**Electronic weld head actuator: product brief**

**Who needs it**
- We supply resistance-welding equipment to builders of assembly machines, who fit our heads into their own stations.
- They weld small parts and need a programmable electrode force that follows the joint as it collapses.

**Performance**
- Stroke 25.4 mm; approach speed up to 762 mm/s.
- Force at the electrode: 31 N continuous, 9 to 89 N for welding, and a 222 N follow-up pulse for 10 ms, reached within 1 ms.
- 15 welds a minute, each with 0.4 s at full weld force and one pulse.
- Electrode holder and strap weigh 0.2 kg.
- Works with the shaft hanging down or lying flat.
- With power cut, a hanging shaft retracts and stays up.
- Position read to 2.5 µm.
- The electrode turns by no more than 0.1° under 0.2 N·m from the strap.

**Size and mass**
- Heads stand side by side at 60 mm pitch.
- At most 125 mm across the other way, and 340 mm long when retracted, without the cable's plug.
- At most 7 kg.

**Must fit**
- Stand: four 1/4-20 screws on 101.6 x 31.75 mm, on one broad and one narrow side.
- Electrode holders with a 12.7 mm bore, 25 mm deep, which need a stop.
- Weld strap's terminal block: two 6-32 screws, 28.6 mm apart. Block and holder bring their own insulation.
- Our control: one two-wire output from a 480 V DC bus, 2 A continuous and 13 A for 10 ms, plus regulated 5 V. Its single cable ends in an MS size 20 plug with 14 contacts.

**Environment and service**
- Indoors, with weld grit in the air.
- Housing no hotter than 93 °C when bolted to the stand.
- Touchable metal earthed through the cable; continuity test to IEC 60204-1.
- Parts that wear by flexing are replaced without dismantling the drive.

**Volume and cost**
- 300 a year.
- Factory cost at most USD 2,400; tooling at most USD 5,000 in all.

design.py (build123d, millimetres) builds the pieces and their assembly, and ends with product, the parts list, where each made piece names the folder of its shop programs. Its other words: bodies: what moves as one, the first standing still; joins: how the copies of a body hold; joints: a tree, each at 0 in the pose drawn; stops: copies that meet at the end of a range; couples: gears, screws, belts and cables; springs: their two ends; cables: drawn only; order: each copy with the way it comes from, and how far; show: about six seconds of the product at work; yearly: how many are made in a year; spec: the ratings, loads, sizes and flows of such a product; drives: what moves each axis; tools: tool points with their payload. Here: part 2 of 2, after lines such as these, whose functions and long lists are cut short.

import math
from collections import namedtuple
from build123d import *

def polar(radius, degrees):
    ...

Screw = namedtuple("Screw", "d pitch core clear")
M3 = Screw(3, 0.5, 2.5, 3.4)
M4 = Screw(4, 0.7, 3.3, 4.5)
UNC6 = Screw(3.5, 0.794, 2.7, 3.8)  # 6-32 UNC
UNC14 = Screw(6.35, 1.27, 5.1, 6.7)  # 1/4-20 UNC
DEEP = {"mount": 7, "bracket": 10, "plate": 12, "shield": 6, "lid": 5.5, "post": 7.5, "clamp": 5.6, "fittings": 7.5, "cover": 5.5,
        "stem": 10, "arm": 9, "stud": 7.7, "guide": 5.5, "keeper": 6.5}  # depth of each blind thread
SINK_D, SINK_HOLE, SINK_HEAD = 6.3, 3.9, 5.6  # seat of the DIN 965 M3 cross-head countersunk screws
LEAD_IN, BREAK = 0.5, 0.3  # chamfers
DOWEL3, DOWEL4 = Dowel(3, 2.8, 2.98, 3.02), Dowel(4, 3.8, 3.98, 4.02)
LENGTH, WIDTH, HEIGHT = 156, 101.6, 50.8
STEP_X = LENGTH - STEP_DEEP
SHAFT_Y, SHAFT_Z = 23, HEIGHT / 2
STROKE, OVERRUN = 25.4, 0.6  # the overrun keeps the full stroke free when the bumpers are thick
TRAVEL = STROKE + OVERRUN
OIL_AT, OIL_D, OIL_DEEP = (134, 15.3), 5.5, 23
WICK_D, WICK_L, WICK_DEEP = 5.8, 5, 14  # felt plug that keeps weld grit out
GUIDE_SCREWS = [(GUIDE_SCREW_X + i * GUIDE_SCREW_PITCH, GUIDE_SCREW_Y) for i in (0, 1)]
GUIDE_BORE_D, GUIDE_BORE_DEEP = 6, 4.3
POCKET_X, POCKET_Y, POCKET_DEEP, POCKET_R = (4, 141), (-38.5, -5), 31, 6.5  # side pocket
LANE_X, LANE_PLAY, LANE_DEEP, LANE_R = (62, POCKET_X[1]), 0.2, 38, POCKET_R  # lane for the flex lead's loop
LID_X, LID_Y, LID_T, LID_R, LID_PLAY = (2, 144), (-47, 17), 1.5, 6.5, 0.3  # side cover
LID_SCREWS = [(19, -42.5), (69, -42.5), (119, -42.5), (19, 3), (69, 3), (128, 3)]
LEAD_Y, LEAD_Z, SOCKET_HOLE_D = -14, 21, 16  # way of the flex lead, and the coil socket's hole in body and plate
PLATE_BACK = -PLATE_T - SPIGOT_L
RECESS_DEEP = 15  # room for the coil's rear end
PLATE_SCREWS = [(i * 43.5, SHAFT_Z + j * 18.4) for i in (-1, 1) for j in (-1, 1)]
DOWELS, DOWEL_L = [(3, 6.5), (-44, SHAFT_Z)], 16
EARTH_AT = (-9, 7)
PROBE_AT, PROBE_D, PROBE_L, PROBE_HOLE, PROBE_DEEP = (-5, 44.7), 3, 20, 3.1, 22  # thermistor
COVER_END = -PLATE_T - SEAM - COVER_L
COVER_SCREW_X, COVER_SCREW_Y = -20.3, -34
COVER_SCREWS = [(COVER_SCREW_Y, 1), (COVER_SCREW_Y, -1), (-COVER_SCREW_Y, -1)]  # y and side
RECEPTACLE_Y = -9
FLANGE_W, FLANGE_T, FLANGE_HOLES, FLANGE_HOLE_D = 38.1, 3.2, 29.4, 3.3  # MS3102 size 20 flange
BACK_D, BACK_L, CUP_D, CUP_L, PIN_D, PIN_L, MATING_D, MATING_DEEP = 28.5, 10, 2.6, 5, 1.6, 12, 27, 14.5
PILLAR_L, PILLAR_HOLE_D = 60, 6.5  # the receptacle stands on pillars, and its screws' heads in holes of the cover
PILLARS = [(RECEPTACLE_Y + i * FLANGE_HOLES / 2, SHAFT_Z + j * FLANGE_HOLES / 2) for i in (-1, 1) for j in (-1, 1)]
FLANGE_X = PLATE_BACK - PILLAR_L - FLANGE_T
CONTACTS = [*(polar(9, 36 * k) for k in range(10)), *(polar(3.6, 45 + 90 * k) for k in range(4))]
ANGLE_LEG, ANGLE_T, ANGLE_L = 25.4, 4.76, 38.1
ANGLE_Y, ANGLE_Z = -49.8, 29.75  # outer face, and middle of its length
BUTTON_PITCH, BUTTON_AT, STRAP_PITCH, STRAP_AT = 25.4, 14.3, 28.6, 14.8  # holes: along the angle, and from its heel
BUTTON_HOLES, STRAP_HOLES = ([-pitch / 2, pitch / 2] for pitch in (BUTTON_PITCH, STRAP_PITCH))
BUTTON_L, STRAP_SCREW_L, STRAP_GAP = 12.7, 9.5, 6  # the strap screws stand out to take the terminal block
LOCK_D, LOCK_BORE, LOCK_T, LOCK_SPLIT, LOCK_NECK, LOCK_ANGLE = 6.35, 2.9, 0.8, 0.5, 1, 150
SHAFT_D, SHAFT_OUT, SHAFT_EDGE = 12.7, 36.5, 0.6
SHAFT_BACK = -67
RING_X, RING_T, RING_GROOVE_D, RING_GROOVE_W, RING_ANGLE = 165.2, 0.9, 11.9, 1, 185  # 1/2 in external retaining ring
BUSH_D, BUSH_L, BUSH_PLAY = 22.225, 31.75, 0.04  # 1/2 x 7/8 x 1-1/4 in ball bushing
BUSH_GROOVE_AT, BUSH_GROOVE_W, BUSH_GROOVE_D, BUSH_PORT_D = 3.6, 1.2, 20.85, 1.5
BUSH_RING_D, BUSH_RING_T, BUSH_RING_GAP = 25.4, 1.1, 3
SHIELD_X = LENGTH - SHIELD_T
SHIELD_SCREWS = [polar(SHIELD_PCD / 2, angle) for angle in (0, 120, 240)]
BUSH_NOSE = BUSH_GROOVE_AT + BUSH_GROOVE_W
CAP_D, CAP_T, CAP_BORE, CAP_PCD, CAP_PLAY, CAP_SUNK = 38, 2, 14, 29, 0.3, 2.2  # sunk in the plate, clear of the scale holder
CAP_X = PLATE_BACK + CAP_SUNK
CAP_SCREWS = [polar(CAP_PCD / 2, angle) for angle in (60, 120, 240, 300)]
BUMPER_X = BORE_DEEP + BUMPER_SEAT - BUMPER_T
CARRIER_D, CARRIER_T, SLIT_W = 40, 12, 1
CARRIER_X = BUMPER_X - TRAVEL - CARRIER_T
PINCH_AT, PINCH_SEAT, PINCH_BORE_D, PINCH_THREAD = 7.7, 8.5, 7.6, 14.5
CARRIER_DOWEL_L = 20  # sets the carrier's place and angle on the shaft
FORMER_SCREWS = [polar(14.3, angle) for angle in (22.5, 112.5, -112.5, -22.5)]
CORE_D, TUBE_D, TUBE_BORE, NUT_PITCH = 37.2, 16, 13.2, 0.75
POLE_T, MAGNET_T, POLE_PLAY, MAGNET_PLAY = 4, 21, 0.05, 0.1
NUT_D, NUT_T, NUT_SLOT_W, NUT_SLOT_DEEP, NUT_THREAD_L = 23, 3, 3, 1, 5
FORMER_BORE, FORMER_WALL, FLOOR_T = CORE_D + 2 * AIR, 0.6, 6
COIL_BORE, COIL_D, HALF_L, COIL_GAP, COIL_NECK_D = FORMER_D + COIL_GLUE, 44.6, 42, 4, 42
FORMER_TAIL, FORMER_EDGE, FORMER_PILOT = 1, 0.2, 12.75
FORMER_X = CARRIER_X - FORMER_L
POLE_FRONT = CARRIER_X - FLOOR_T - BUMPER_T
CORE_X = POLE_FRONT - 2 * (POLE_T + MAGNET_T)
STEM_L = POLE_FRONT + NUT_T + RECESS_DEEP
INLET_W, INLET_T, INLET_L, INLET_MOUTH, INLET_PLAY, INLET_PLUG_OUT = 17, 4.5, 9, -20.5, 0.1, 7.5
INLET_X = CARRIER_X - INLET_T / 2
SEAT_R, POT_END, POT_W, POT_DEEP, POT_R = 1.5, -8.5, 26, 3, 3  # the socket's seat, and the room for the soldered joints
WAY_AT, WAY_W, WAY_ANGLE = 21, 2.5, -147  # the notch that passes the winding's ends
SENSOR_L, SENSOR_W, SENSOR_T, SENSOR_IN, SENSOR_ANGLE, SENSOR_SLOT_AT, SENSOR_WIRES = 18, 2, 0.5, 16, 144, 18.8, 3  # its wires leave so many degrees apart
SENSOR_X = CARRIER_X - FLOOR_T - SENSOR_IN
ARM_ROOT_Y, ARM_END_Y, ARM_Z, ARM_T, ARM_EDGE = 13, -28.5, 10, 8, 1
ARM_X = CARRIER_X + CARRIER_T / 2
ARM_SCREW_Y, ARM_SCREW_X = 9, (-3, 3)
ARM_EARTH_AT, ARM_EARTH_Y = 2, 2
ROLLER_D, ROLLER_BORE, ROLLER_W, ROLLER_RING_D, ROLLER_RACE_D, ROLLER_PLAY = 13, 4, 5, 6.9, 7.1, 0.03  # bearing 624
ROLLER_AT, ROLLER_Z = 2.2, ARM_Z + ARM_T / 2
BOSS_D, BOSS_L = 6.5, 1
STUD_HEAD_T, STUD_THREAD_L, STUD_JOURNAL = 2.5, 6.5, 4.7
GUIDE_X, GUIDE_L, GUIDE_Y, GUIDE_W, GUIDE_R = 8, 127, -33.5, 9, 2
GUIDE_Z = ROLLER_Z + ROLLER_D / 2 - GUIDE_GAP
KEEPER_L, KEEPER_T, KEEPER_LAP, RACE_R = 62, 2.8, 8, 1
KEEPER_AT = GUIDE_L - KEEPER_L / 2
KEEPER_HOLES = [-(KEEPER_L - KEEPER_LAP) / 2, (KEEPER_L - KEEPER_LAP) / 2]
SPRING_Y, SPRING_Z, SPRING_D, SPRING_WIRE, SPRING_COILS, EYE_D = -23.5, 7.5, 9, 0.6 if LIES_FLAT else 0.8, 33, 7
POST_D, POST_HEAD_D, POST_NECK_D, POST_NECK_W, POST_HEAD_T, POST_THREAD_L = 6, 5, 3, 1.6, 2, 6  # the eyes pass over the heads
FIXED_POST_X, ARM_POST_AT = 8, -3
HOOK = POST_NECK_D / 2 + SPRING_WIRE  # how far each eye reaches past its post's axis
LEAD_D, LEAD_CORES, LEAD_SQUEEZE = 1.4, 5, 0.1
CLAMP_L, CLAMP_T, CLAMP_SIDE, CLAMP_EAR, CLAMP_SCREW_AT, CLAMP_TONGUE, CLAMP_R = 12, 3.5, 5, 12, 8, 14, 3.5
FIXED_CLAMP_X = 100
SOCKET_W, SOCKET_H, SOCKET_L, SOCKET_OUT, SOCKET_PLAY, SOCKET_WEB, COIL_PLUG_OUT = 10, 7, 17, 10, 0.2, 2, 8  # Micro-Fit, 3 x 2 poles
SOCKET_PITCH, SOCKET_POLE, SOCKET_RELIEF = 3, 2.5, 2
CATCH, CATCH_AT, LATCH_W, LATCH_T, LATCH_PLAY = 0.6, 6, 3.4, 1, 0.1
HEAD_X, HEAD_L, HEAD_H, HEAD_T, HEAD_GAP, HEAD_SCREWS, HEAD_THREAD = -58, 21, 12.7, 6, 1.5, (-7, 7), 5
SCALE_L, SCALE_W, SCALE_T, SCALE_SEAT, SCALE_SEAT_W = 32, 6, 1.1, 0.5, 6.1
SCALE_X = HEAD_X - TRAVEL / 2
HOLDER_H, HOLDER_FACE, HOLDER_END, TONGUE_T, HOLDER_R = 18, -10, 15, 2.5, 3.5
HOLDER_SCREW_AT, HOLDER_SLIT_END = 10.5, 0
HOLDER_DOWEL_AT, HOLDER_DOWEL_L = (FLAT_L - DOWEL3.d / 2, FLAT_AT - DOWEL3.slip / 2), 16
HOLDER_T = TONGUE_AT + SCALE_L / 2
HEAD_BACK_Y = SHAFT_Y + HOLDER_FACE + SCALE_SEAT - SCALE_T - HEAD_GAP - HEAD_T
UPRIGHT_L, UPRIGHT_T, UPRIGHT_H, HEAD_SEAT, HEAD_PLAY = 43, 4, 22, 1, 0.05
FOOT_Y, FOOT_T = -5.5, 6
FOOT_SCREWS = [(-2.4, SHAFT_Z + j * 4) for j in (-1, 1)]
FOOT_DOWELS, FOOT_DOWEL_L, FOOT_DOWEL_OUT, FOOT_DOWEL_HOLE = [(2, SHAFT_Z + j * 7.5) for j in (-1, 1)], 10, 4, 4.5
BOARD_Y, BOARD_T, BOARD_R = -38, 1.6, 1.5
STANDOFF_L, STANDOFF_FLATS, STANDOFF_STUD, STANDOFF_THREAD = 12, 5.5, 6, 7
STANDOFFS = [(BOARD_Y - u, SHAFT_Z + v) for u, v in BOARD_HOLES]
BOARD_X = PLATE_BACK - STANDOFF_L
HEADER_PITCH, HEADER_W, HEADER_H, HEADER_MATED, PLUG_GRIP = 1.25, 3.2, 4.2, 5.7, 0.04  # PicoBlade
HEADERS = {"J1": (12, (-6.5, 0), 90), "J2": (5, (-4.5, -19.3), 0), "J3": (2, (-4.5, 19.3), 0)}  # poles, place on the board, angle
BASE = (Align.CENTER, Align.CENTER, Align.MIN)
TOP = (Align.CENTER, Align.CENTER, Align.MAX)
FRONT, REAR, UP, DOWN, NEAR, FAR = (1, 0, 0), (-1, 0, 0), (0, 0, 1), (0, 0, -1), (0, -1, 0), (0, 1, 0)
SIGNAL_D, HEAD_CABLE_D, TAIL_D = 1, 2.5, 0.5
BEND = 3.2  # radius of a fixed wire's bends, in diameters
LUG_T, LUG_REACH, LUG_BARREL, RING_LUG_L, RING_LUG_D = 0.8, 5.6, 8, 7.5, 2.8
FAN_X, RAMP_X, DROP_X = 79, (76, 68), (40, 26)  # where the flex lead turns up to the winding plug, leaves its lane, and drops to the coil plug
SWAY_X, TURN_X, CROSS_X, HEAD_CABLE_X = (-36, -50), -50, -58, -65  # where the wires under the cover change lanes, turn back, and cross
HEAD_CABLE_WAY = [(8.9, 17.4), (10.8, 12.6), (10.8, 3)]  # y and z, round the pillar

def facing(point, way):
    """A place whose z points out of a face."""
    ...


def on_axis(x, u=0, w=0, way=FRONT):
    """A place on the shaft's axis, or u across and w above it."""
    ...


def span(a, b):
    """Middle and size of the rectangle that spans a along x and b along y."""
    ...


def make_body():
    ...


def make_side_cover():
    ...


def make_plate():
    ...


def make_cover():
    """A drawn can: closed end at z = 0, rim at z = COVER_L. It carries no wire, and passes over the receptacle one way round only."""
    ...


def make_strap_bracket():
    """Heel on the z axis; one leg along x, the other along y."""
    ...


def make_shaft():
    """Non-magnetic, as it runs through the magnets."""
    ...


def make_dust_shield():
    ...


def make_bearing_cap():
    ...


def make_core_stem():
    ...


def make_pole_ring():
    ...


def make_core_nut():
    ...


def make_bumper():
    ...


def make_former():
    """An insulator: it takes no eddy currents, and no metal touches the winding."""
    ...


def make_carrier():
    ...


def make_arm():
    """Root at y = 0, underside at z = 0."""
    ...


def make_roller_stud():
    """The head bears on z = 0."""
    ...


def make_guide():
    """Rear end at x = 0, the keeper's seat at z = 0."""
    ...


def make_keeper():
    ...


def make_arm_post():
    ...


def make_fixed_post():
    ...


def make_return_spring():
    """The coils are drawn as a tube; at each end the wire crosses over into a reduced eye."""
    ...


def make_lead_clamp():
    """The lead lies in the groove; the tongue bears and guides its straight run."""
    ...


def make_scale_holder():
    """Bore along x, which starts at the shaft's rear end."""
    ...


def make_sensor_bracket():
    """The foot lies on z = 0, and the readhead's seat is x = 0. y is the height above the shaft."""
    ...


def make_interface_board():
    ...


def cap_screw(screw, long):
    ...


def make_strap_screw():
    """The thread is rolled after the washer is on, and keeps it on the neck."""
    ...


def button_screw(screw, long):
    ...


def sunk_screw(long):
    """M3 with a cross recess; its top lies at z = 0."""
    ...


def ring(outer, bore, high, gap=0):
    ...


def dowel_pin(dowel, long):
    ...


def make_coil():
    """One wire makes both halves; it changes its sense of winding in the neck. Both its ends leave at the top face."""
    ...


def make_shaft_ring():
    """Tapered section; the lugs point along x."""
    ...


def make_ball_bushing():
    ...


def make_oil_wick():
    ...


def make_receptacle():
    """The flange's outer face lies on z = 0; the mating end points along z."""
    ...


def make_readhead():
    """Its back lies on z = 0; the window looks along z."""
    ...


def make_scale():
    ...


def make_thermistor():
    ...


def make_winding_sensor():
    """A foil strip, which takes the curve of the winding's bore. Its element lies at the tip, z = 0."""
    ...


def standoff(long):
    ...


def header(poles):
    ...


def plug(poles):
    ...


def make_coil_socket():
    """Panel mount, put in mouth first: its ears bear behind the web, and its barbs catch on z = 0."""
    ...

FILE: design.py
def make_coil_plug():
    with BuildPart() as part:
        Box(SOCKET_W - 0.4, SOCKET_H - 0.4, COIL_PLUG_OUT, align=BASE)
        with GridLocations(SOCKET_PITCH, SOCKET_PITCH, 3, 2):
            Box(SOCKET_POLE - LATCH_PLAY, SOCKET_POLE - LATCH_PLAY, CATCH_AT, align=TOP)
        # Latch: a hook, an arm that rocks on a web, and a thumb tab
        hook, arm = CATCH_AT - SOCKET_OUT - LATCH_PLAY, CATCH + LATCH_PLAY
        with BuildSketch(Plane.YZ), Locations((SOCKET_H / 2, 0)):
            Polygon((LATCH_PLAY, hook), (arm, hook - 2), (arm + LATCH_T, hook - 2), (arm + LATCH_T, COIL_PLUG_OUT), (arm, COIL_PLUG_OUT), (arm, hook), align=None)
            with Locations((arm, COIL_PLUG_OUT / 3)):
                Rectangle(2, LATCH_T, align=(Align.MAX, Align.CENTER))
        extrude(amount=LATCH_W / 2, both=True)
    return part.part


def make_winding_socket():
    """Its mouth is z = 0. The middle place of the row has no contact: it takes the plug's latch, which is also its key."""
    with BuildPart() as socket:
        Box(INLET_T, INLET_W, INLET_L, align=TOP)
        chamfer(socket.faces().sort_by(Axis.Z)[0].edges().filter_by(Axis.X), 1)
        with GridLocations(0, 3 * SOCKET_PITCH, 1, 2), GridLocations(0, SOCKET_PITCH, 1, 2):
            Box(SOCKET_POLE, SOCKET_POLE, CATCH_AT + 0.5, align=TOP, mode=Mode.SUBTRACT)
        with BuildSketch(Plane.XZ):
            Polygon((0, 0), (0, -6.5), (INLET_T, -6.5), (INLET_T, -3.5), (1.5, -3.5), (1.5, 0), align=None)
        extrude(amount=1.1, both=True, mode=Mode.SUBTRACT)
    return socket.part


def make_winding_plug():
    with BuildPart() as part:
        Box(INLET_T - 0.5, INLET_W - 1, INLET_PLUG_OUT, align=BASE)
        with GridLocations(0, 3 * SOCKET_PITCH, 1, 2), GridLocations(0, SOCKET_PITCH, 1, 2):
            Box(SOCKET_POLE - LATCH_PLAY, SOCKET_POLE - LATCH_PLAY, CATCH_AT, align=TOP)
        Box(INLET_T, 2.2, 5, align=(Align.MIN, Align.CENTER, Align.MIN), mode=Mode.SUBTRACT)
        with BuildSketch(Plane.XZ):  # latch
            Polygon((0.6, 5), (0.6, -6), (1.4, -6), (1.9, -3.6), (1.4, -3.6), (1.4, 5), align=None)
        extrude(amount=0.9, both=True)
    return part.part


def make_ring_lug():
    with BuildPart() as lug:
        with BuildSketch():
            Circle(3.3)
            Rectangle(RING_LUG_L, RING_LUG_D - 0.4, align=(Align.MAX, Align.CENTER))
            Circle(M3.clear / 2, mode=Mode.SUBTRACT)
        extrude(amount=LUG_T)
        with Locations(facing((-RING_LUG_L, 0, RING_LUG_D / 2 + 0.1), FRONT)):
            Cylinder(RING_LUG_D / 2, 4, align=BASE)
    return lug.part


def make_earth_lug():
    with BuildPart() as lug:
        with BuildSketch():
            Circle(3.3)
            Rectangle(7.5, 3.4, align=(Align.MAX, Align.CENTER))
            Circle(M3.clear / 2, mode=Mode.SUBTRACT)
        extrude(amount=LUG_T)
        with Locations((-LUG_REACH, 0)):
            Cylinder(1.7, LUG_BARREL, align=BASE)
    return lug.part


# ======================================================================== places

BOARD = Plane((BOARD_X, BOARD_Y, SHAFT_Z), x_dir=NEAR, z_dir=REAR).location
ON_BOARD = {ref: BOARD * Location((*at, BOARD_T), angle) for ref, (_, at, angle) in HEADERS.items()}
RECEPTACLE = facing((FLANGE_X, RECEPTACLE_Y, SHAFT_Z), REAR)
EARTH_LUG = facing((PLATE_BACK, *EARTH_AT), REAR)
SLIDE_LUG = facing((ARM_X + ARM_EARTH_AT, ARM_EARTH_Y, ARM_Z), DOWN)
COIL_SOCKET = facing((0, LEAD_Y, LEAD_Z), FRONT) * Rot(Z=180)
WINDING_SOCKET = on_axis(INLET_X, INLET_MOUTH, 0, NEAR)
CLAMPS = [facing((ARM_X, LEAD_Y, ARM_Z), DOWN), facing((FIXED_CLAMP_X, LEAD_Y, LANE_DEEP), DOWN) * Rot(Z=180)]
ROLLER_POINT = (ARM_X + ROLLER_AT, ARM_END_Y - BOSS_L, ROLLER_Z)
ARM_POST_X = ARM_X + ARM_POST_AT

if __name__ == "__main__":
    bushing, pole, bumper, clamp = make_ball_bushing(), make_pole_ring(), make_bumper(), make_lead_clamp()
    magnet, dowel, foot_dowel = ring(CORE_D, TUBE_D + MAGNET_PLAY, MAGNET_T), dowel_pin(DOWEL4, DOWEL_L), dowel_pin(DOWEL3, FOOT_DOWEL_L)
    board_standoff, pillar = standoff(STANDOFF_L), standoff(PILLAR_L)
    sunk6, sunk8, sunk10, sunk12, sunk20 = (sunk_screw(long) for long in (6, 8, 10, 12, 20))
    button6, button8, button12, clamp_screw = button_screw(M3, 6), button_screw(M3, 8), button_screw(M3, 12), button_screw(M4, 8)
    cap16, cap20, cap35 = cap_screw(M3, 16), cap_screw(M3, 20), cap_screw(M4, 35)
    bracket_screw, strap_screw = button_screw(UNC14, BUTTON_L), make_strap_screw()
    lock_washer = ring(LOCK_D, LOCK_BORE, LOCK_T, LOCK_SPLIT)
    assembly = Compound(children=[
        Location() * make_body(),  # Body-1
        Location((*span(LID_X, LID_Y)[0], 0)) * make_side_cover(),  # Side cover-1
        *[facing((x, y, 0), DOWN) * sunk6 for x, y in LID_SCREWS],  # Side cover screw
        Location() * make_plate(),  # Plate-1
        *[facing((-DOWEL_L / 2, y, z), FRONT) * dowel for y, z in DOWELS],  # Dowel
        *[facing((PLATE_BACK, y, z), REAR) * cap35 for y, z in PLATE_SCREWS],  # Plate screw
        facing((COVER_END, 0, SHAFT_Z), FRONT) * make_cover(),  # Cover-1
        *[facing((COVER_SCREW_X, y, SHAFT_Z + side * HEIGHT / 2), (0, 0, side)) * sunk6 for y, side in COVER_SCREWS],  # Cover screw
        *[facing((PLATE_BACK, y, z), REAR) * pillar for y, z in PILLARS],  # Pillar
        RECEPTACLE * make_receptacle(),  # Receptacle-1
        *[facing((FLANGE_X, y, z), REAR) * button8 for y, z in PILLARS],  # Receptacle screw
        Location((STEP_X, ANGLE_Y, ANGLE_Z)) * make_strap_bracket(),  # Strap bracket-1
        *[facing((STEP_X + ANGLE_T, ANGLE_Y + BUTTON_AT, ANGLE_Z + z), FRONT) * bracket_screw for z in BUTTON_HOLES],  # Bracket screw
        *[facing((STEP_X + STRAP_AT, ANGLE_Y - STRAP_GAP, ANGLE_Z + z), NEAR) * strap_screw for z in STRAP_HOLES],  # Strap screw
        *[facing((STEP_X + STRAP_AT, ANGLE_Y - STRAP_GAP + LOCK_T, ANGLE_Z + z), NEAR) * Rot(Z=LOCK_ANGLE) * lock_washer for z in STRAP_HOLES],  # Lock washer
        on_axis(SHAFT_BACK) * make_shaft(),  # Shaft-1
        on_axis(RING_X + (RING_GROOVE_W - RING_T) / 2) * Rot(Z=RING_ANGLE) * make_shaft_ring(),  # Shaft ring-1
        *[on_axis(x) * bushing for x in (SHIELD_X + BUSH_NOSE - BUSH_L, CAP_X)],  # Ball bushing
        on_axis(SHIELD_X) * ring(BUSH_RING_D, BUSH_GROOVE_D, BUSH_RING_T, BUSH_RING_GAP),  # Bushing ring-1
        Location((*OIL_AT, HEIGHT - WICK_DEEP)) * make_oil_wick(),  # Oil wick-1
        on_axis(SHIELD_X) * make_dust_shield(),  # Dust shield-1
        *[on_axis(LENGTH, u, w) * sunk10 for u, w in SHIELD_SCREWS],  # Shield screw
        on_axis(CAP_X - CAP_T) * make_bearing_cap(),  # Bearing cap-1
        *[on_axis(CAP_X - CAP_T, u, w, REAR) * sunk20 for u, w in CAP_SCREWS],  # Stem screw
        on_axis(-RECESS_DEEP) * make_core_stem(),  # Core stem-1
        *[on_axis(x) * pole for x in (CORE_X, POLE_FRONT - POLE_T)],  # Pole ring
        *[on_axis(CORE_X + POLE_T + k * MAGNET_T) * magnet for k in (0, 1)],  # Magnet
        on_axis(POLE_FRONT) * make_core_nut(),  # Core nut-1
        *[on_axis(x) * bumper for x in (POLE_FRONT, BUMPER_X)],  # Bumper
        on_axis(FORMER_X) * make_former(),  # Former-1
        on_axis(FORMER_X + FORMER_TAIL) * make_coil(),  # Coil-1
        on_axis(SENSOR_X) * Rot(Z=SENSOR_ANGLE) * make_winding_sensor(),  # Winding sensor-1
        WINDING_SOCKET * make_winding_socket(),  # Winding socket-1
        WINDING_SOCKET * make_winding_plug(),  # Winding plug-1
        *[on_axis(CARRIER_X - FLOOR_T, u, w, REAR) * sunk12 for u, w in FORMER_SCREWS],  # Former screw
        on_axis(CARRIER_X) * make_carrier(),  # Carrier-1
        on_axis(ARM_X, 0, CARRIER_D / 2 - LEAD_IN, DOWN) * dowel_pin(DOWEL3, CARRIER_DOWEL_L),  # Carrier dowel-1
        on_axis(ARM_X, PINCH_AT, PINCH_SEAT, UP) * cap_screw(M4, 20),  # Pinch bolt-1
        Location((ARM_X, ARM_ROOT_Y, ARM_Z)) * make_arm(),  # Arm-1
        *[facing((ARM_X + x, ARM_SCREW_Y, ARM_Z), DOWN) * cap16 for x in ARM_SCREW_X],  # Arm screw
        facing(ROLLER_POINT, NEAR) * ring(ROLLER_RING_D, ROLLER_BORE, ROLLER_W),  # Roller inner ring-1
        facing(ROLLER_POINT, NEAR) * ring(ROLLER_D, ROLLER_RACE_D, ROLLER_W),  # Roller-1
        facing(ROLLER_POINT, NEAR) * Pos(Z=ROLLER_W) * make_roller_stud(),  # Roller stud-1
        Location((GUIDE_X, GUIDE_Y, GUIDE_Z)) * make_guide(),  # Guide-1
        *[Location((x, y, HEIGHT - GUIDE_BORE_DEEP)) * cap20 for x, y in GUIDE_SCREWS],  # Guide screw
        Location((GUIDE_X + KEEPER_AT, GUIDE_Y, GUIDE_Z - KEEPER_T)) * make_keeper(),  # Keeper-1
        *[facing((GUIDE_X + KEEPER_AT + x, GUIDE_Y, GUIDE_Z - KEEPER_T), DOWN) * button8 for x in KEEPER_HOLES],  # Keeper screw
        facing((ARM_POST_X, SPRING_Y, ARM_Z), DOWN) * make_arm_post(),  # Arm post-1
        facing((FIXED_POST_X, SPRING_Y, POCKET_DEEP), DOWN) * make_fixed_post(),  # Fixed post-1
        facing((FIXED_POST_X - HOOK, SPRING_Y, SPRING_Z), FRONT) * make_return_spring(),  # Return spring-1
        *[at * clamp for at in CLAMPS],  # Lead clamp
        *[at * Pos(0, -CLAMP_SCREW_AT, CLAMP_T) * clamp_screw for at in CLAMPS],  # Clamp screw
        SLIDE_LUG * make_ring_lug(),  # Slide earth lug-1
        SLIDE_LUG * Pos(Z=LUG_T) * button6,  # Slide earth screw-1
        facing((PLATE_BACK + PROBE_DEEP - PROBE_L, *PROBE_AT), FRONT) * make_thermistor(),  # Thermistor-1
        Location((SHAFT_BACK, SHAFT_Y, SHAFT_Z)) * make_scale_holder(),  # Scale holder-1
        on_axis(SHAFT_BACK + HOLDER_DOWEL_AT[0], HOLDER_DOWEL_AT[1], -HOLDER_DOWEL_L / 2, UP) * dowel_pin(DOWEL3, HOLDER_DOWEL_L),  # Holder dowel-1
        on_axis(SHAFT_BACK + HOLDER_T / 2, HOLDER_SCREW_AT, HOLDER_H / 2, UP) * cap16,  # Holder screw-1
        on_axis(SCALE_X, HOLDER_FACE + SCALE_SEAT, 0, NEAR) * make_scale(),  # Scale-1
        Plane((PLATE_BACK, HEAD_BACK_Y, SHAFT_Z), x_dir=NEAR, z_dir=REAR).location * make_sensor_bracket(),  # Sensor bracket-1
        *[facing((PLATE_BACK - FOOT_DOWEL_OUT, y, z), FRONT) * foot_dowel for y, z in FOOT_DOWELS],  # Foot dowel
        *[facing((PLATE_BACK - FOOT_T, y, z), REAR) * button12 for y, z in FOOT_SCREWS],  # Foot screw
        facing((HEAD_X, HEAD_BACK_Y, SHAFT_Z), FAR) * make_readhead(),  # Readhead-1
        *[facing((HEAD_X + x, HEAD_BACK_Y - UPRIGHT_T, SHAFT_Z), NEAR) * sunk8 for x in HEAD_SCREWS],  # Readhead screw
        COIL_SOCKET * make_coil_socket(),  # Coil socket-1
        COIL_SOCKET * Pos(Z=SOCKET_OUT) * make_coil_plug(),  # Coil plug-1
        EARTH_LUG * make_earth_lug(),  # Earth lug-1
        EARTH_LUG * Pos(Z=LUG_T) * button6,  # Earth screw-1
        *[facing((PLATE_BACK, y, z), REAR) * board_standoff for y, z in STANDOFFS],  # Standoff
        BOARD * make_interface_board(),  # Interface board-1
        *[facing((BOARD_X - BOARD_T, y, z), REAR) * button6 for y, z in STANDOFFS],  # Board screw
        ON_BOARD["J1"] * header(HEADERS["J1"][0]),  # Harness header-1
        ON_BOARD["J2"] * header(HEADERS["J2"][0]),  # Encoder header-1
        ON_BOARD["J3"] * header(HEADERS["J3"][0]),  # Thermistor header-1
        ON_BOARD["J1"] * plug(HEADERS["J1"][0]),  # Harness plug-1
        ON_BOARD["J2"] * plug(HEADERS["J2"][0]),  # Encoder plug-1
        ON_BOARD["J3"] * plug(HEADERS["J3"][0]),  # Thermistor plug-1
    ])


# ======================================================================== product


def thread(screw, male, start, end, x=0, y=0):
    return {"male": male, "d": screw.d, "pitch": screw.pitch, "from": [x, y, start], "to": [x, y, end]}


def made(folder, material, finish, **more):
    return {"folder": folder, "material": material, "finish": finish, **more}


def bought(name, finish, material, grams, **more):
    return {"bought": name, "finish": finish, "material": material, "grams": grams, **more}


def sunk(long, metal="steel", finish="zinc steel"):
    return bought(f"cross-head countersunk screw DIN 965 M3 x {long}, {metal}", finish, metal, round(0.1 + 0.045 * long, 1), threads=[thread(M3, True, -(SINK_D - M3.d) / 2, -long)])


def spacer(long, metal, grams):
    return bought(f"hex standoff M3 x {long}, male-female", "nickel", metal, grams, threads=[thread(M3, True, 0, -STANDOFF_STUD), thread(M3, False, long, long - STANDOFF_THREAD)])


def copies(name, count):
    return [f"{name}-{k + 1}" for k in range(count)]


def put(names, way=None, travel=30):
    return {"put": [names] if isinstance(names, str) else names, **({"from": way, "travel": travel} if way else {})}


def pole_top(ref, pole):
    """Where a wire leaves a board plug; poles count from 0."""
    return (ON_BOARD[ref] * Pos((pole - (HEADERS[ref][0] - 1) / 2) * HEADER_PITCH, 0, HEADER_MATED)).position


def cup(contact):
    return (RECEPTACLE * Pos(*CONTACTS[contact], -FLANGE_T - BACK_L - CUP_L)).position


def run(body, d, *corners):
    """Points and headings of a wire that goes from corner to corner, with a round bend at each."""
    corners = [Vector(corner) for corner in corners]
    ways = [(b - a).normalized() for a, b in zip(corners, corners[1:])]
    points = [(corners[0], ways[0])]
    for corner, a, b in zip(corners[1:], ways, ways[1:]):
        reach = BEND * d * math.tan(math.radians(a.get_angle(b)) / 2)
        points += [(corner - a * reach, a), (corner + b * reach, b)]
    return [[body, list(point), list(way)] for point, way in [*points, (corners[-1], ways[-1])]]


def wire(d, finish, *corners, body="frame"):
    return {"d": d, "finish": finish, "through": run(body, d, *corners)}


def turns(start, xs, end):
    """Corners of a wire that leaves and arrives along x, and changes its lane between the two xs."""
    return start, (xs[0], start.Y, start.Z), (xs[1], end.Y, end.Z), end


def winding_pole(core, out):
    return (WINDING_SOCKET * Pos(0, (core - EARTH_CORE) * SOCKET_PITCH, out)).position


def coil_pole(core, x):
    column, row = CORES[core][1]
    return Vector(x, LEAD_Y + column * SOCKET_PITCH, LEAD_Z + row * SOCKET_PITCH / 2)

def winding_tail(core):
    """A sleeved end of the winding, or a wire of its sensor, potted on its way to the socket."""
    outer, end = abs(core - EARTH_CORE) - 1, winding_pole(core, -INLET_L)
    if core > EARTH_CORE:
        start = on_axis(SENSOR_X + SENSOR_L, *polar((COIL_BORE - SENSOR_T) / 2, SENSOR_ANGLE + (outer - 0.5) * SENSOR_WIRES)).position
    else:
        start = on_axis(CARRIER_X - FLOOR_T, *polar(WAY_AT + (0.5 - outer) * TAIL_D * 1.4, WAY_ANGLE)).position
    x, y = CARRIER_X - POT_DEEP / 3 - outer * TAIL_D / 2, SHAFT_Y + POT_END - TAIL_D * (1 + 1.2 * outer)
    return wire(TAIL_D, CORES[core][0], start, (x, start.Y, start.Z), (x, y, start.Z), (x, y, end.Z), (x, end.Y, end.Z), body="slide")


def flex_core(core):
    """From the winding plug or the arm's earth lug through both clamps, with the rolling loop between them, to the coil plug."""
    # The loop rolls at a constant length; it is drawn through fixed points
    y, low, high, floor = LEAD_Y + (EARTH_CORE - core) * LEAD_D, ARM_Z - LEAD_D / 2, LANE_DEEP - LEAD_D / 2, POCKET_DEEP - LEAD_D / 2
    if core == EARTH_CORE:
        start = (SLIDE_LUG * Pos(-RING_LUG_L, 0, RING_LUG_D / 2)).position
        fan = [start, (FAN_X - LEAD_D, start.Y, start.Z), (FAN_X - LEAD_D, y, low)]
    else:
        start = winding_pole(core, INLET_PLUG_OUT)
        fan = [start, (start.X, y, start.Z), (FAN_X, y, low)]
    loop_x, end = ARM_X + CLAMP_L / 2 + CLAMP_TONGUE, coil_pole(core, SOCKET_OUT + COIL_PLUG_OUT)
    return {"d": LEAD_D, "finish": CORES[core][0], "through": [
        *run("slide", LEAD_D, *fan, (loop_x - STROKE / 4, y, low)),
        *run("frame", LEAD_D, (loop_x + STROKE / 4, y, high), (RAMP_X[0], y, high), *turns(Vector(RAMP_X[1], y, floor), DROP_X, end))]}


def socket_wire(core, end, xs):
    """From the back of the coil socket."""
    return wire(LEAD_D if core <= EARTH_CORE else SIGNAL_D, CORES[core][0], *turns(coil_pole(core, SOCKET_OUT - SOCKET_L), xs, end))


def earth_tab(side):
    return (EARTH_LUG * Pos(-LUG_REACH + side * LEAD_D / 2, 0, LUG_BARREL)).position


def signal_wire(pole, contact):
    return wire(SIGNAL_D, {3: "black plastic", 4: "red plastic"}.get(pole, "white plastic"), *turns(pole_top("J1", pole), 2 * [CROSS_X - pole % 2 * 1.5 * SIGNAL_D], cup(contact)))


def readhead_cable():
    end = pole_top("J2", 2)
    way = [(HEAD_CABLE_WAY[0][0], SHAFT_Z - HEAD_H / 2), *HEAD_CABLE_WAY, (end.Y, HEAD_CABLE_WAY[-1][1])]
    return wire(HEAD_CABLE_D, "black rubber", *[(HEAD_CABLE_X, y, z) for y, z in way], end)


def thermistor_wire(pole):
    off = (0.5 - pole) * HEADER_PITCH
    start = Vector(PLATE_BACK + PROBE_DEEP - PROBE_L, PROBE_AT[0] - off, PROBE_AT[1])
    return wire(SIGNAL_D, "yellow plastic", *turns(start, 2 * [TURN_X + off], pole_top("J3", pole)))


# Colour of each core of the flex lead, and its column and row in the coil plug: the winding's two ends, the earth, the sensor's pair
CORES = [("red PTFE", (1, -1)), ("black PTFE", (1, 1)), ("green PTFE", (0, -1)), ("white PTFE", (-1, 1)), ("white PTFE", (-1, -1))]
EARTH_CORE = 2
CORE_THREAD = Screw(TUBE_D, NUT_PITCH, TUBE_D - NUT_PITCH, TUBE_D)
ALUMINIUM, STEEL, STAINLESS = "aluminium 6061-T6", "mild steel S235", "stainless steel 303"
GREY = "#8a8c8b paint"
SEMS = "socket cap screw 6-32 x 3/8 with captive split lock washer"

product = {
    "name": "Electronic weld head, in-line",
    "yearly": 300,
    "pieces": {
        "Body": made("body", STEEL, GREY, threads=[thread(M4, False, POCKET_DEEP, POCKET_DEEP + DEEP["post"], FIXED_POST_X, SPRING_Y)]),
        "Side cover": made("side_cover", "steel DC01", GREY),
        "Plate": made("plate", ALUMINIUM, "aluminium"),
        "Cover": made("cover", "aluminium 3003-H14", "#c3c5c8 paint"),
        "Strap bracket": made("strap_bracket", STEEL, "nickel"),
        "Shaft": made("shaft", "stainless steel 316", "steel"),
        "Dust shield": made("dust_shield", ALUMINIUM, "aluminium"),
        "Bearing cap": made("bearing_cap", "aluminium 5052-H32", "aluminium"),
        "Core stem": made("core_stem", "brass C360", "brass", threads=[thread(CORE_THREAD, True, STEM_L - NUT_THREAD_L, STEM_L)]),
        "Pole ring": made("pole_ring", STEEL, "nickel"),
        "Core nut": made("core_nut", "brass C360", "brass", threads=[thread(CORE_THREAD, False, 0, NUT_T)]),
        "Bumper": made("bumper", "rubber FKM", "black rubber"),
        "Former": made("former", "PPS-GF40", "black plastic"),
        "Carrier": made("carrier", ALUMINIUM, "aluminium"),
        "Arm": made("arm", ALUMINIUM, "aluminium", threads=[
            {**thread(M4, False, 0, 0), "from": [ROLLER_AT, ARM_END_Y - ARM_ROOT_Y - BOSS_L, ARM_T / 2], "to": [ROLLER_AT, ARM_END_Y - ARM_ROOT_Y + STUD_THREAD_L, ARM_T / 2]},
            thread(M3, False, 0, ARM_T, ARM_POST_AT, SPRING_Y - ARM_ROOT_Y)]),
        "Roller stud": made("roller_stud", STAINLESS, "stainless steel", threads=[thread(M4, True, -ROLLER_W, -ROLLER_W - STUD_THREAD_L)]),
        "Guide": made("guide", "case-hardening steel 16MnCr5", "blackened steel"),
        "Keeper": made("keeper", "case-hardening steel 16MnCr5", "blackened steel"),
        "Arm post": made("arm_post", STAINLESS, "stainless steel", threads=[thread(M3, True, 0, -POST_THREAD_L)]),
        "Fixed post": made("fixed_post", STAINLESS, "stainless steel", threads=[thread(M4, True, 0, -POST_THREAD_L)]),
        "Return spring": made("return_spring", "spring steel", "steel"),
        "Lead clamp": made("lead_clamp", "phenolic laminate", "brown plastic"),
        "Scale holder": made("scale_holder", ALUMINIUM, "aluminium"),
        "Sensor bracket": made("sensor_bracket", ALUMINIUM, "aluminium"),
        "Interface board": made("interface_board", "FR4", "green plastic"),
        "Coil": bought("self-bonded air-core voice coil 44.6 x 39.3 x 88, two opposed halves of 540 turns from one 0.425 wire, 17.3 ohm, class 220, polyimide wrapped for 2 kV", "copper", "copper", 195),
        "Winding sensor": bought("Pt1000 foil temperature sensor 18 x 2 x 0.5, element at the tip, 250 C, insulated for 4 kV", "brown plastic", "polyimide", 0.1),
        "Magnet": bought("ring magnet Sm2Co17, 1.16 T, 300 C, 37.2 x 16.1 x 21, axial", "nickel", "SmCo", 155),
        # Polymer balls need no hard shaft and pass no current. The spring's offset loads each bushing with 5 N
        "Ball bushing": bought("linear ball bushing 1/2 x 7/8 x 1-1/4 in, with oil hole, PAI balls for unhardened stainless shafts, 40 N, 120 C", "steel", "bearing steel", 30),
        "Oil wick": bought("felt wick 5.8 x 5", "black", "felt", 0.1),
        "Bushing ring": bought("external retaining ring 7/8 in, without lugs", "blackened steel", "spring steel", 1.3, flexible=True),
        "Shaft ring": bought("external retaining ring 1/2 in", "blackened steel", "spring steel", 0.4, flexible=True),
        "Roller": {"bought": "BEARING 624"},
        "Roller inner ring": {"bought": "BEARING 624"},
        "Readhead": bought("optical linear encoder readhead, 2.5 um, 5 V 60 mA, A B Z, 115 C", "black anodised aluminium", "aluminium", 5, threads=[thread(M3, False, 0, HEAD_THREAD, x) for x in HEAD_SCREWS]),
        "Scale": bought("glass encoder scale 32 x 6, 30 mm measuring length, 20 um pitch, with index", "chrome", "glass", 0.5),
        "Thermistor": bought("NTC thermistor probe 10k, 3 x 20", "stainless steel", "stainless steel", 0.8),
        "Receptacle": bought("circular receptacle MS3102 20-27P, 14 contacts of 13 A, 700 V DC", "aluminium", "aluminium", 42),
        "Coil socket": bought("Micro-Fit+ panel socket, 6 poles, 13 A 600 V, 105 C", "black plastic", "PA66", 1.5),
        "Coil plug": bought("Micro-Fit+ latching plug, 6 poles, 13 A 600 V, 105 C", "black plastic", "PA66", 1),
        "Winding socket": bought("power socket, 3 mm pitch, 4 poles and key, 13 A 600 V, 200 C", "brown plastic", "PPS", 1.3),
        "Winding plug": bought("latching power plug, 3 mm pitch, 4 poles and key, 13 A 600 V, 200 C", "brown plastic", "PPS", 1.2),
        **{f"{name} {part}": bought(f"PicoBlade {part}, {HEADERS[ref][0]} poles, 1 A, 105 C", "white plastic", "PA66", 0.05 * HEADERS[ref][0])
           for name, ref in (("Harness", "J1"), ("Encoder", "J2"), ("Thermistor", "J3")) for part in ("header", "plug")},
        "Earth lug": bought("serrated earth tab M3, angled, with a locking push-on terminal", "tin", "brass", 0.6),
        "Slide earth lug": bought("serrated ring terminal M3", "tin", "brass", 0.4),
        "Standoff": spacer(STANDOFF_L, "brass", 2.5),
        "Pillar": spacer(PILLAR_L, "steel", 12),
        "Bracket screw": bought("button head socket screw 1/4-20 x 1/2", "blackened steel", "steel", 4, threads=[thread(UNC14, True, 0, -BUTTON_L)]),
        "Strap screw": bought(SEMS, "stainless steel", "stainless steel", 1.2, threads=[thread(UNC6, True, -LOCK_NECK, -STRAP_SCREW_L)]),
        "Lock washer": bought(SEMS, "stainless steel", "stainless steel", 0.1),
        **{name: sunk(6) for name in ("Side cover screw", "Cover screw")},
        "Readhead screw": sunk(8),
        "Shield screw": sunk(10),
        # The screws at the motor's ends are of A4, which the magnets don't draw
        "Former screw": sunk(12, "stainless steel", "stainless steel"),
        "Stem screw": sunk(20, "stainless steel", "stainless steel"),
        **{name: {"bought": "ISO7380 M3x6"} for name in ("Earth screw", "Slide earth screw", "Board screw")},
        **{name: {"bought": "ISO7380 M3x8"} for name in ("Keeper screw", "Receptacle screw")},
        "Foot screw": {"bought": "ISO7380 M3x12"},
        "Clamp screw": {"bought": "ISO7380 M4x8"},
        **{name: {"bought": "ISO4762 M3x16"} for name in ("Arm screw", "Holder screw")},
        "Guide screw": {"bought": "ISO4762 M3x20"},
        "Pinch bolt": {"bought": "ISO4762 M4x20"},
        "Plate screw": {"bought": "ISO4762 M4x35"},
        "Dowel": {"bought": f"ISO2338 4x{DOWEL_L}"},
        **{f"{name} dowel": {"bought": f"ISO2338 3x{long}"} for name, long in (("Carrier", CARRIER_DOWEL_L), ("Holder", HOLDER_DOWEL_L), ("Foot", FOOT_DOWEL_L))},
    },
    "bodies": {
        "frame": ["Body-1"],
        "slide": ["Shaft-1", "Shaft ring-1", "Carrier-1", "Carrier dowel-1", "Pinch bolt-1", "Former-1", "Coil-1", "Winding sensor-1", "Winding socket-1", "Winding plug-1",
                  *copies("Former screw", 4), "Arm-1", *copies("Arm screw", 2), "Roller stud-1", "Roller inner ring-1", "Arm post-1", "Lead clamp-1", "Clamp screw-1",
                  "Slide earth lug-1", "Slide earth screw-1", "Scale holder-1", "Holder dowel-1", "Holder screw-1", "Scale-1"],
        "roller": ["Roller-1"],
    },
    "joins": [
        *[[name, "Body-1", "press"] for name in copies("Dowel", 2)],
        *[[name, "Plate-1", "press"] for name in copies("Foot dowel", 2)],
        ["Carrier dowel-1", "Carrier-1", "press"], ["Holder dowel-1", "Scale holder-1", "press"],
        ["Oil wick-1", "Body-1", "press"],
        # Coil, winding sensor and socket, magnets and bumpers take an epoxy for 220 C; scale and thermistor take silicone, which gives
        ["Coil-1", "Former-1", "glue"], ["Winding sensor-1", "Coil-1", "glue"], ["Winding socket-1", "Former-1", "glue"],
        *[[name, "Core stem-1", "glue"] for name in copies("Magnet", 2)],
        ["Bumper-1", "Pole ring-2", "glue"], ["Bumper-2", "Body-1", "glue"],
        ["Carrier-1", "Shaft-1", "clamp"], ["Scale holder-1", "Shaft-1", "clamp"],
        ["Shaft ring-1", "Shaft-1", "snap"], ["Bushing ring-1", "Ball bushing-1", "snap"],
        ["Scale-1", "Scale holder-1", "glue"], ["Thermistor-1", "Plate-1", "glue"],
        ["Coil socket-1", "Plate-1", "snap"], ["Coil plug-1", "Coil socket-1", "snap"], ["Winding plug-1", "Winding socket-1", "snap"],
        *[[f"{name} header-1", "Interface board-1", "solder"] for name in ("Harness", "Encoder", "Thermistor")],
        *[[f"{name} plug-1", f"{name} header-1", "press"] for name in ("Harness", "Encoder", "Thermistor")],  # friction locks, parted by hand
        # Core nut, roller stud, spring posts and every screw of the slide, the motor and the guide take thread-locking compound; it has no join here
    ],
    "joints": [
        {"name": "stroke", "type": "slide", "on": "frame", "moves": "slide", "at": [LENGTH, SHAFT_Y, SHAFT_Z], "axis": FRONT, "range": [0, STROKE]},
        {"name": "roller", "type": "hinge", "on": "slide", "moves": "roller", "at": ROLLER_POINT, "axis": FAR},
    ],
    "couples": [{"follows": "roller", "drive": "stroke", "between": ["Roller-1", "Guide-1"], "friction": True}],
    "stops": [{"joint": "stroke", "at": 0, "between": ["Former-1", "Bumper-1"]}, {"joint": "stroke", "at": TRAVEL, "between": ["Carrier-1", "Bumper-2"]}],
    # With the winding at a mean of 165 C (27 ohm) the motor gives 18.5 N/A at home, 22.2 in the middle and 20.1 at the stroke's end; cold, 4.5 % more.
    # The control maps this from the encoder and trims it by the winding's temperature.
    # At the stroke's end the spring takes 15.5 N, and slide and holder give 7.4 N back when the head hangs upright. So at the electrode:
    #   31 N continuous takes 40 N and 2 A; the 89 N weld takes 97 N and 4.8 A, for 16 % of the time at most; the 222 N pulse takes 230 N, or 238 N without the weight's help, within 13 A and 1 ms
    "drives": [{"joint": "stroke", "by": ["Magnet-1", "Coil-1"], "rated": 40, "peak": 238, "speed": 762, "brake": False}],
    "tools": [{"on": "Shaft-1", "at": [LENGTH + SHAFT_OUT, SHAFT_Y, SHAFT_Z], "payload_kg": 0.2}],
    "springs": [{"copy": "Return spring-1", "from": ["frame", [FIXED_POST_X - HOOK, SPRING_Y, SPRING_Z]], "to": ["slide", [ARM_POST_X + HOOK, SPRING_Y, SPRING_Z]]}],
    # Supply, all from the weld control's cabinet through the receptacle:
    #   coil rail   servo amplifier on a 480 V bus, 2 A rms, 13 A for 10 ms: two 13 A contacts, AWG 20 wires, coil socket and plug, flex lead, winding plug and socket;
    #               the rail's fuse, its peak and I2t limits and its isolation from the mains are in the control
    #   5 V rail    regulated in the control, 0.15 A: J1 of the interface board, for the readhead (J2), the RS-422 driver, both sensors and their comparators
    #   earth       one contact, to the tab on the plate, and on through the flex lead's middle core to a screw of its own on the arm, which earths carrier and shaft;
    #               the cover's three screws bear in bare countersinks; the cable's screen ends on the shell
    # The flex lead is a wear part with a plug at each end: five AWG 20 cores of 0.05 mm strands, bonded flat in PTFE, 600 V, 200 C.
    # Ten contacts carry the 5 V rail and the signals; the one beside the coil's pair is empty.
    # Encoder A, B and Z go by J2 and the line driver to J1. The winding's sensor goes by the flex lead to J1, and on to the control as a voltage.
    # The COOL line falls, and the control cuts the coil rail, when the winding's front half passes 208 C, the plate's thermistor (J3) passes 91 C, or the sensor's lead breaks.
    # The stop button and weld inhibit are inputs of the control too; with the rail cut, the spring retracts the shaft. There is no brake or fan.
    "cables": [
        *[winding_tail(core) for core in range(LEAD_CORES) if core != EARTH_CORE], *[flex_core(core) for core in range(LEAD_CORES)],
        socket_wire(0, cup(2), SWAY_X), socket_wire(1, cup(1), SWAY_X),
        socket_wire(EARTH_CORE, earth_tab(-1), 2 * [SWAY_X[0] - 2 * LEAD_D]), wire(LEAD_D, "green plastic", *turns(earth_tab(1), (TURN_X, HEAD_CABLE_X), cup(3))),
        socket_wire(4, pole_top("J1", 0), 2 * [TURN_X]), socket_wire(3, pole_top("J1", 1), 2 * [TURN_X]),
        *[signal_wire(pole, contact) for pole, contact in enumerate((4, 11, 0, 5, 13, 12, 9, 6, 8, 7), 2)],
        readhead_cable(), thermistor_wire(0), thermistor_wire(1),
    ],
    "order": [
        put("Body-1"), put(copies("Dowel", 2), REAR), put("Bumper-2", REAR, 140),
        {"group": "front bushing", "steps": [put("Ball bushing-1"), put("Bushing ring-1", FRONT, 10)]},
        put("@front bushing", FRONT, 40), put("Dust shield-1", FRONT), put(copies("Shield screw", 3), FRONT), put("Oil wick-1", UP),
        {"group": "winding", "steps": [put("Former-1"), put("Coil-1", REAR, 100), put("Winding sensor-1", FRONT), put("Winding socket-1", FRONT)]},
        {"group": "mover", "steps": [put("Shaft-1"), put("Carrier-1", FRONT, 120), put("Carrier dowel-1", UP), put("Pinch bolt-1", UP, 40),
                                     put("@winding", REAR, 160), put(copies("Former screw", 4), REAR, 160)]},
        put("@mover", REAR, 200),
        {"group": "core", "steps": [put("Core stem-1"), *[put(name, FRONT, 65) for name in ("Pole ring-1", "Magnet-1", "Magnet-2", "Pole ring-2", "Core nut-1", "Bumper-1")]]},
        {"group": "rear end", "steps": [put("Plate-1"), put(copies("Foot dowel", 2), REAR), put("Ball bushing-2", REAR, 40), put("@core", FRONT, 40),
                                        put("Bearing cap-1", REAR), put(copies("Stem screw", 4), REAR)]},
        put("@rear end", REAR, 160), put(copies("Plate screw", 4), REAR, 50),
        put("Guide-1", DOWN, 40), put(copies("Guide screw", 2), UP, 40),
        # The flex lead is clamped in its lane before the arm goes in, and joined to the slide after
        put("Lead clamp-2", DOWN, 45), put("Clamp screw-2", DOWN, 45),
        {"group": "roller arm", "steps": [put("Arm-1"), put(["Roller inner ring-1", "Roller-1"], NEAR), put("Roller stud-1", NEAR), put("Arm post-1", DOWN)]},
        put("@roller arm", DOWN), put(copies("Arm screw", 2), DOWN), put("Keeper-1", DOWN), put(copies("Keeper screw", 2), DOWN),
        {"put": ["Winding plug-1"], "path": [[0, -8, 0], [0, 0, -40]]}, put("Slide earth lug-1", DOWN), put("Slide earth screw-1", DOWN),
        put("Lead clamp-1", DOWN), put("Clamp screw-1", DOWN),
        {"group": "clamp", "steps": [put("Scale holder-1"), put("Holder dowel-1", UP)]},
        put("@clamp", REAR), put("Holder screw-1", UP), put("Scale-1", NEAR),  # the glass goes on after the clamp has flexed
        {"group": "sensor", "steps": [put("Sensor bracket-1"), put("Readhead-1", FAR), put(copies("Readhead screw", 2), NEAR)]},
        put("@sensor", REAR, 80), put(copies("Foot screw", 2), REAR, 70),
        put("Thermistor-1", REAR, 40), put("Earth lug-1", REAR), put("Earth screw-1", REAR), put(copies("Standoff", 3), REAR, 70),
        {"group": "board", "steps": [put("Interface board-1"), put(["Harness header-1", "Encoder header-1", "Thermistor header-1"], REAR)]},
        put("@board", REAR, 60), put(copies("Board screw", 3), REAR, 60), put(copies("Pillar", 4), REAR, 70), put(["Encoder plug-1", "Thermistor plug-1"], REAR, 70),
        # Coil socket, receptacle, harness plug and earth terminal come wired as one harness, and go on in the open
        put("Coil socket-1", REAR, 60), put("Receptacle-1", REAR, 40), put(copies("Receptacle screw", 4), REAR), put("Harness plug-1", REAR, 10),
        {"put": ["Coil plug-1"], "path": [[10, 0, 0], [0, 0, -40]]},
        put("Fixed post-1", DOWN, 40), put("Return spring-1", DOWN), put("Side cover-1", DOWN), put(copies("Side cover screw", 6), DOWN),
        put("Cover-1", REAR, 110), put("Cover screw-1", UP), put(["Cover screw-2", "Cover screw-3"], DOWN),
        put("Shaft ring-1", FRONT, 35), put("Strap bracket-1", FRONT), put(copies("Bracket screw", 2), FRONT),
        *[put([f"Strap screw-{k}", f"Lock washer-{k}"], NEAR) for k in (1, 2)],
    ],
    "show": 2 * [
        {"move": {"stroke": 22}, "seconds": 0.6}, {"move": {"stroke": 24.6}, "seconds": 0.8, "steady": True}, {"move": {"stroke": 24.7}, "seconds": 0.2},
        {"move": {"stroke": STROKE}, "seconds": 0.1}, {"move": {"stroke": STROKE}, "seconds": 0.1}, {"move": {"stroke": 0}, "seconds": 0.8}, {"move": {"stroke": 0}, "seconds": 0.4},
    ],
    "spec": {
        "grams": 5900,
        "size": [301, None, HEIGHT],
        "volts": 480, "watts": 109,  # the coil rail's bus, and the winding's loss at the continuous force
        "hot": {"Coil-1": 165, "Body-1": 93, "Plate-1": 93, "Oil wick-1": 93},
        "mates": [["Body-1", "1/4-20"]],
        "work": [{"drive": "stroke", "by": "motor", "out": "stroke", "travel": STROKE, "newtons": 89, "rated": 238}],
        "loads": [{"on": "Shaft-1", "newtons": 222, "way": REAR, "at": [LENGTH + SHAFT_OUT, SHAFT_Y, SHAFT_Z]}],
    },
}
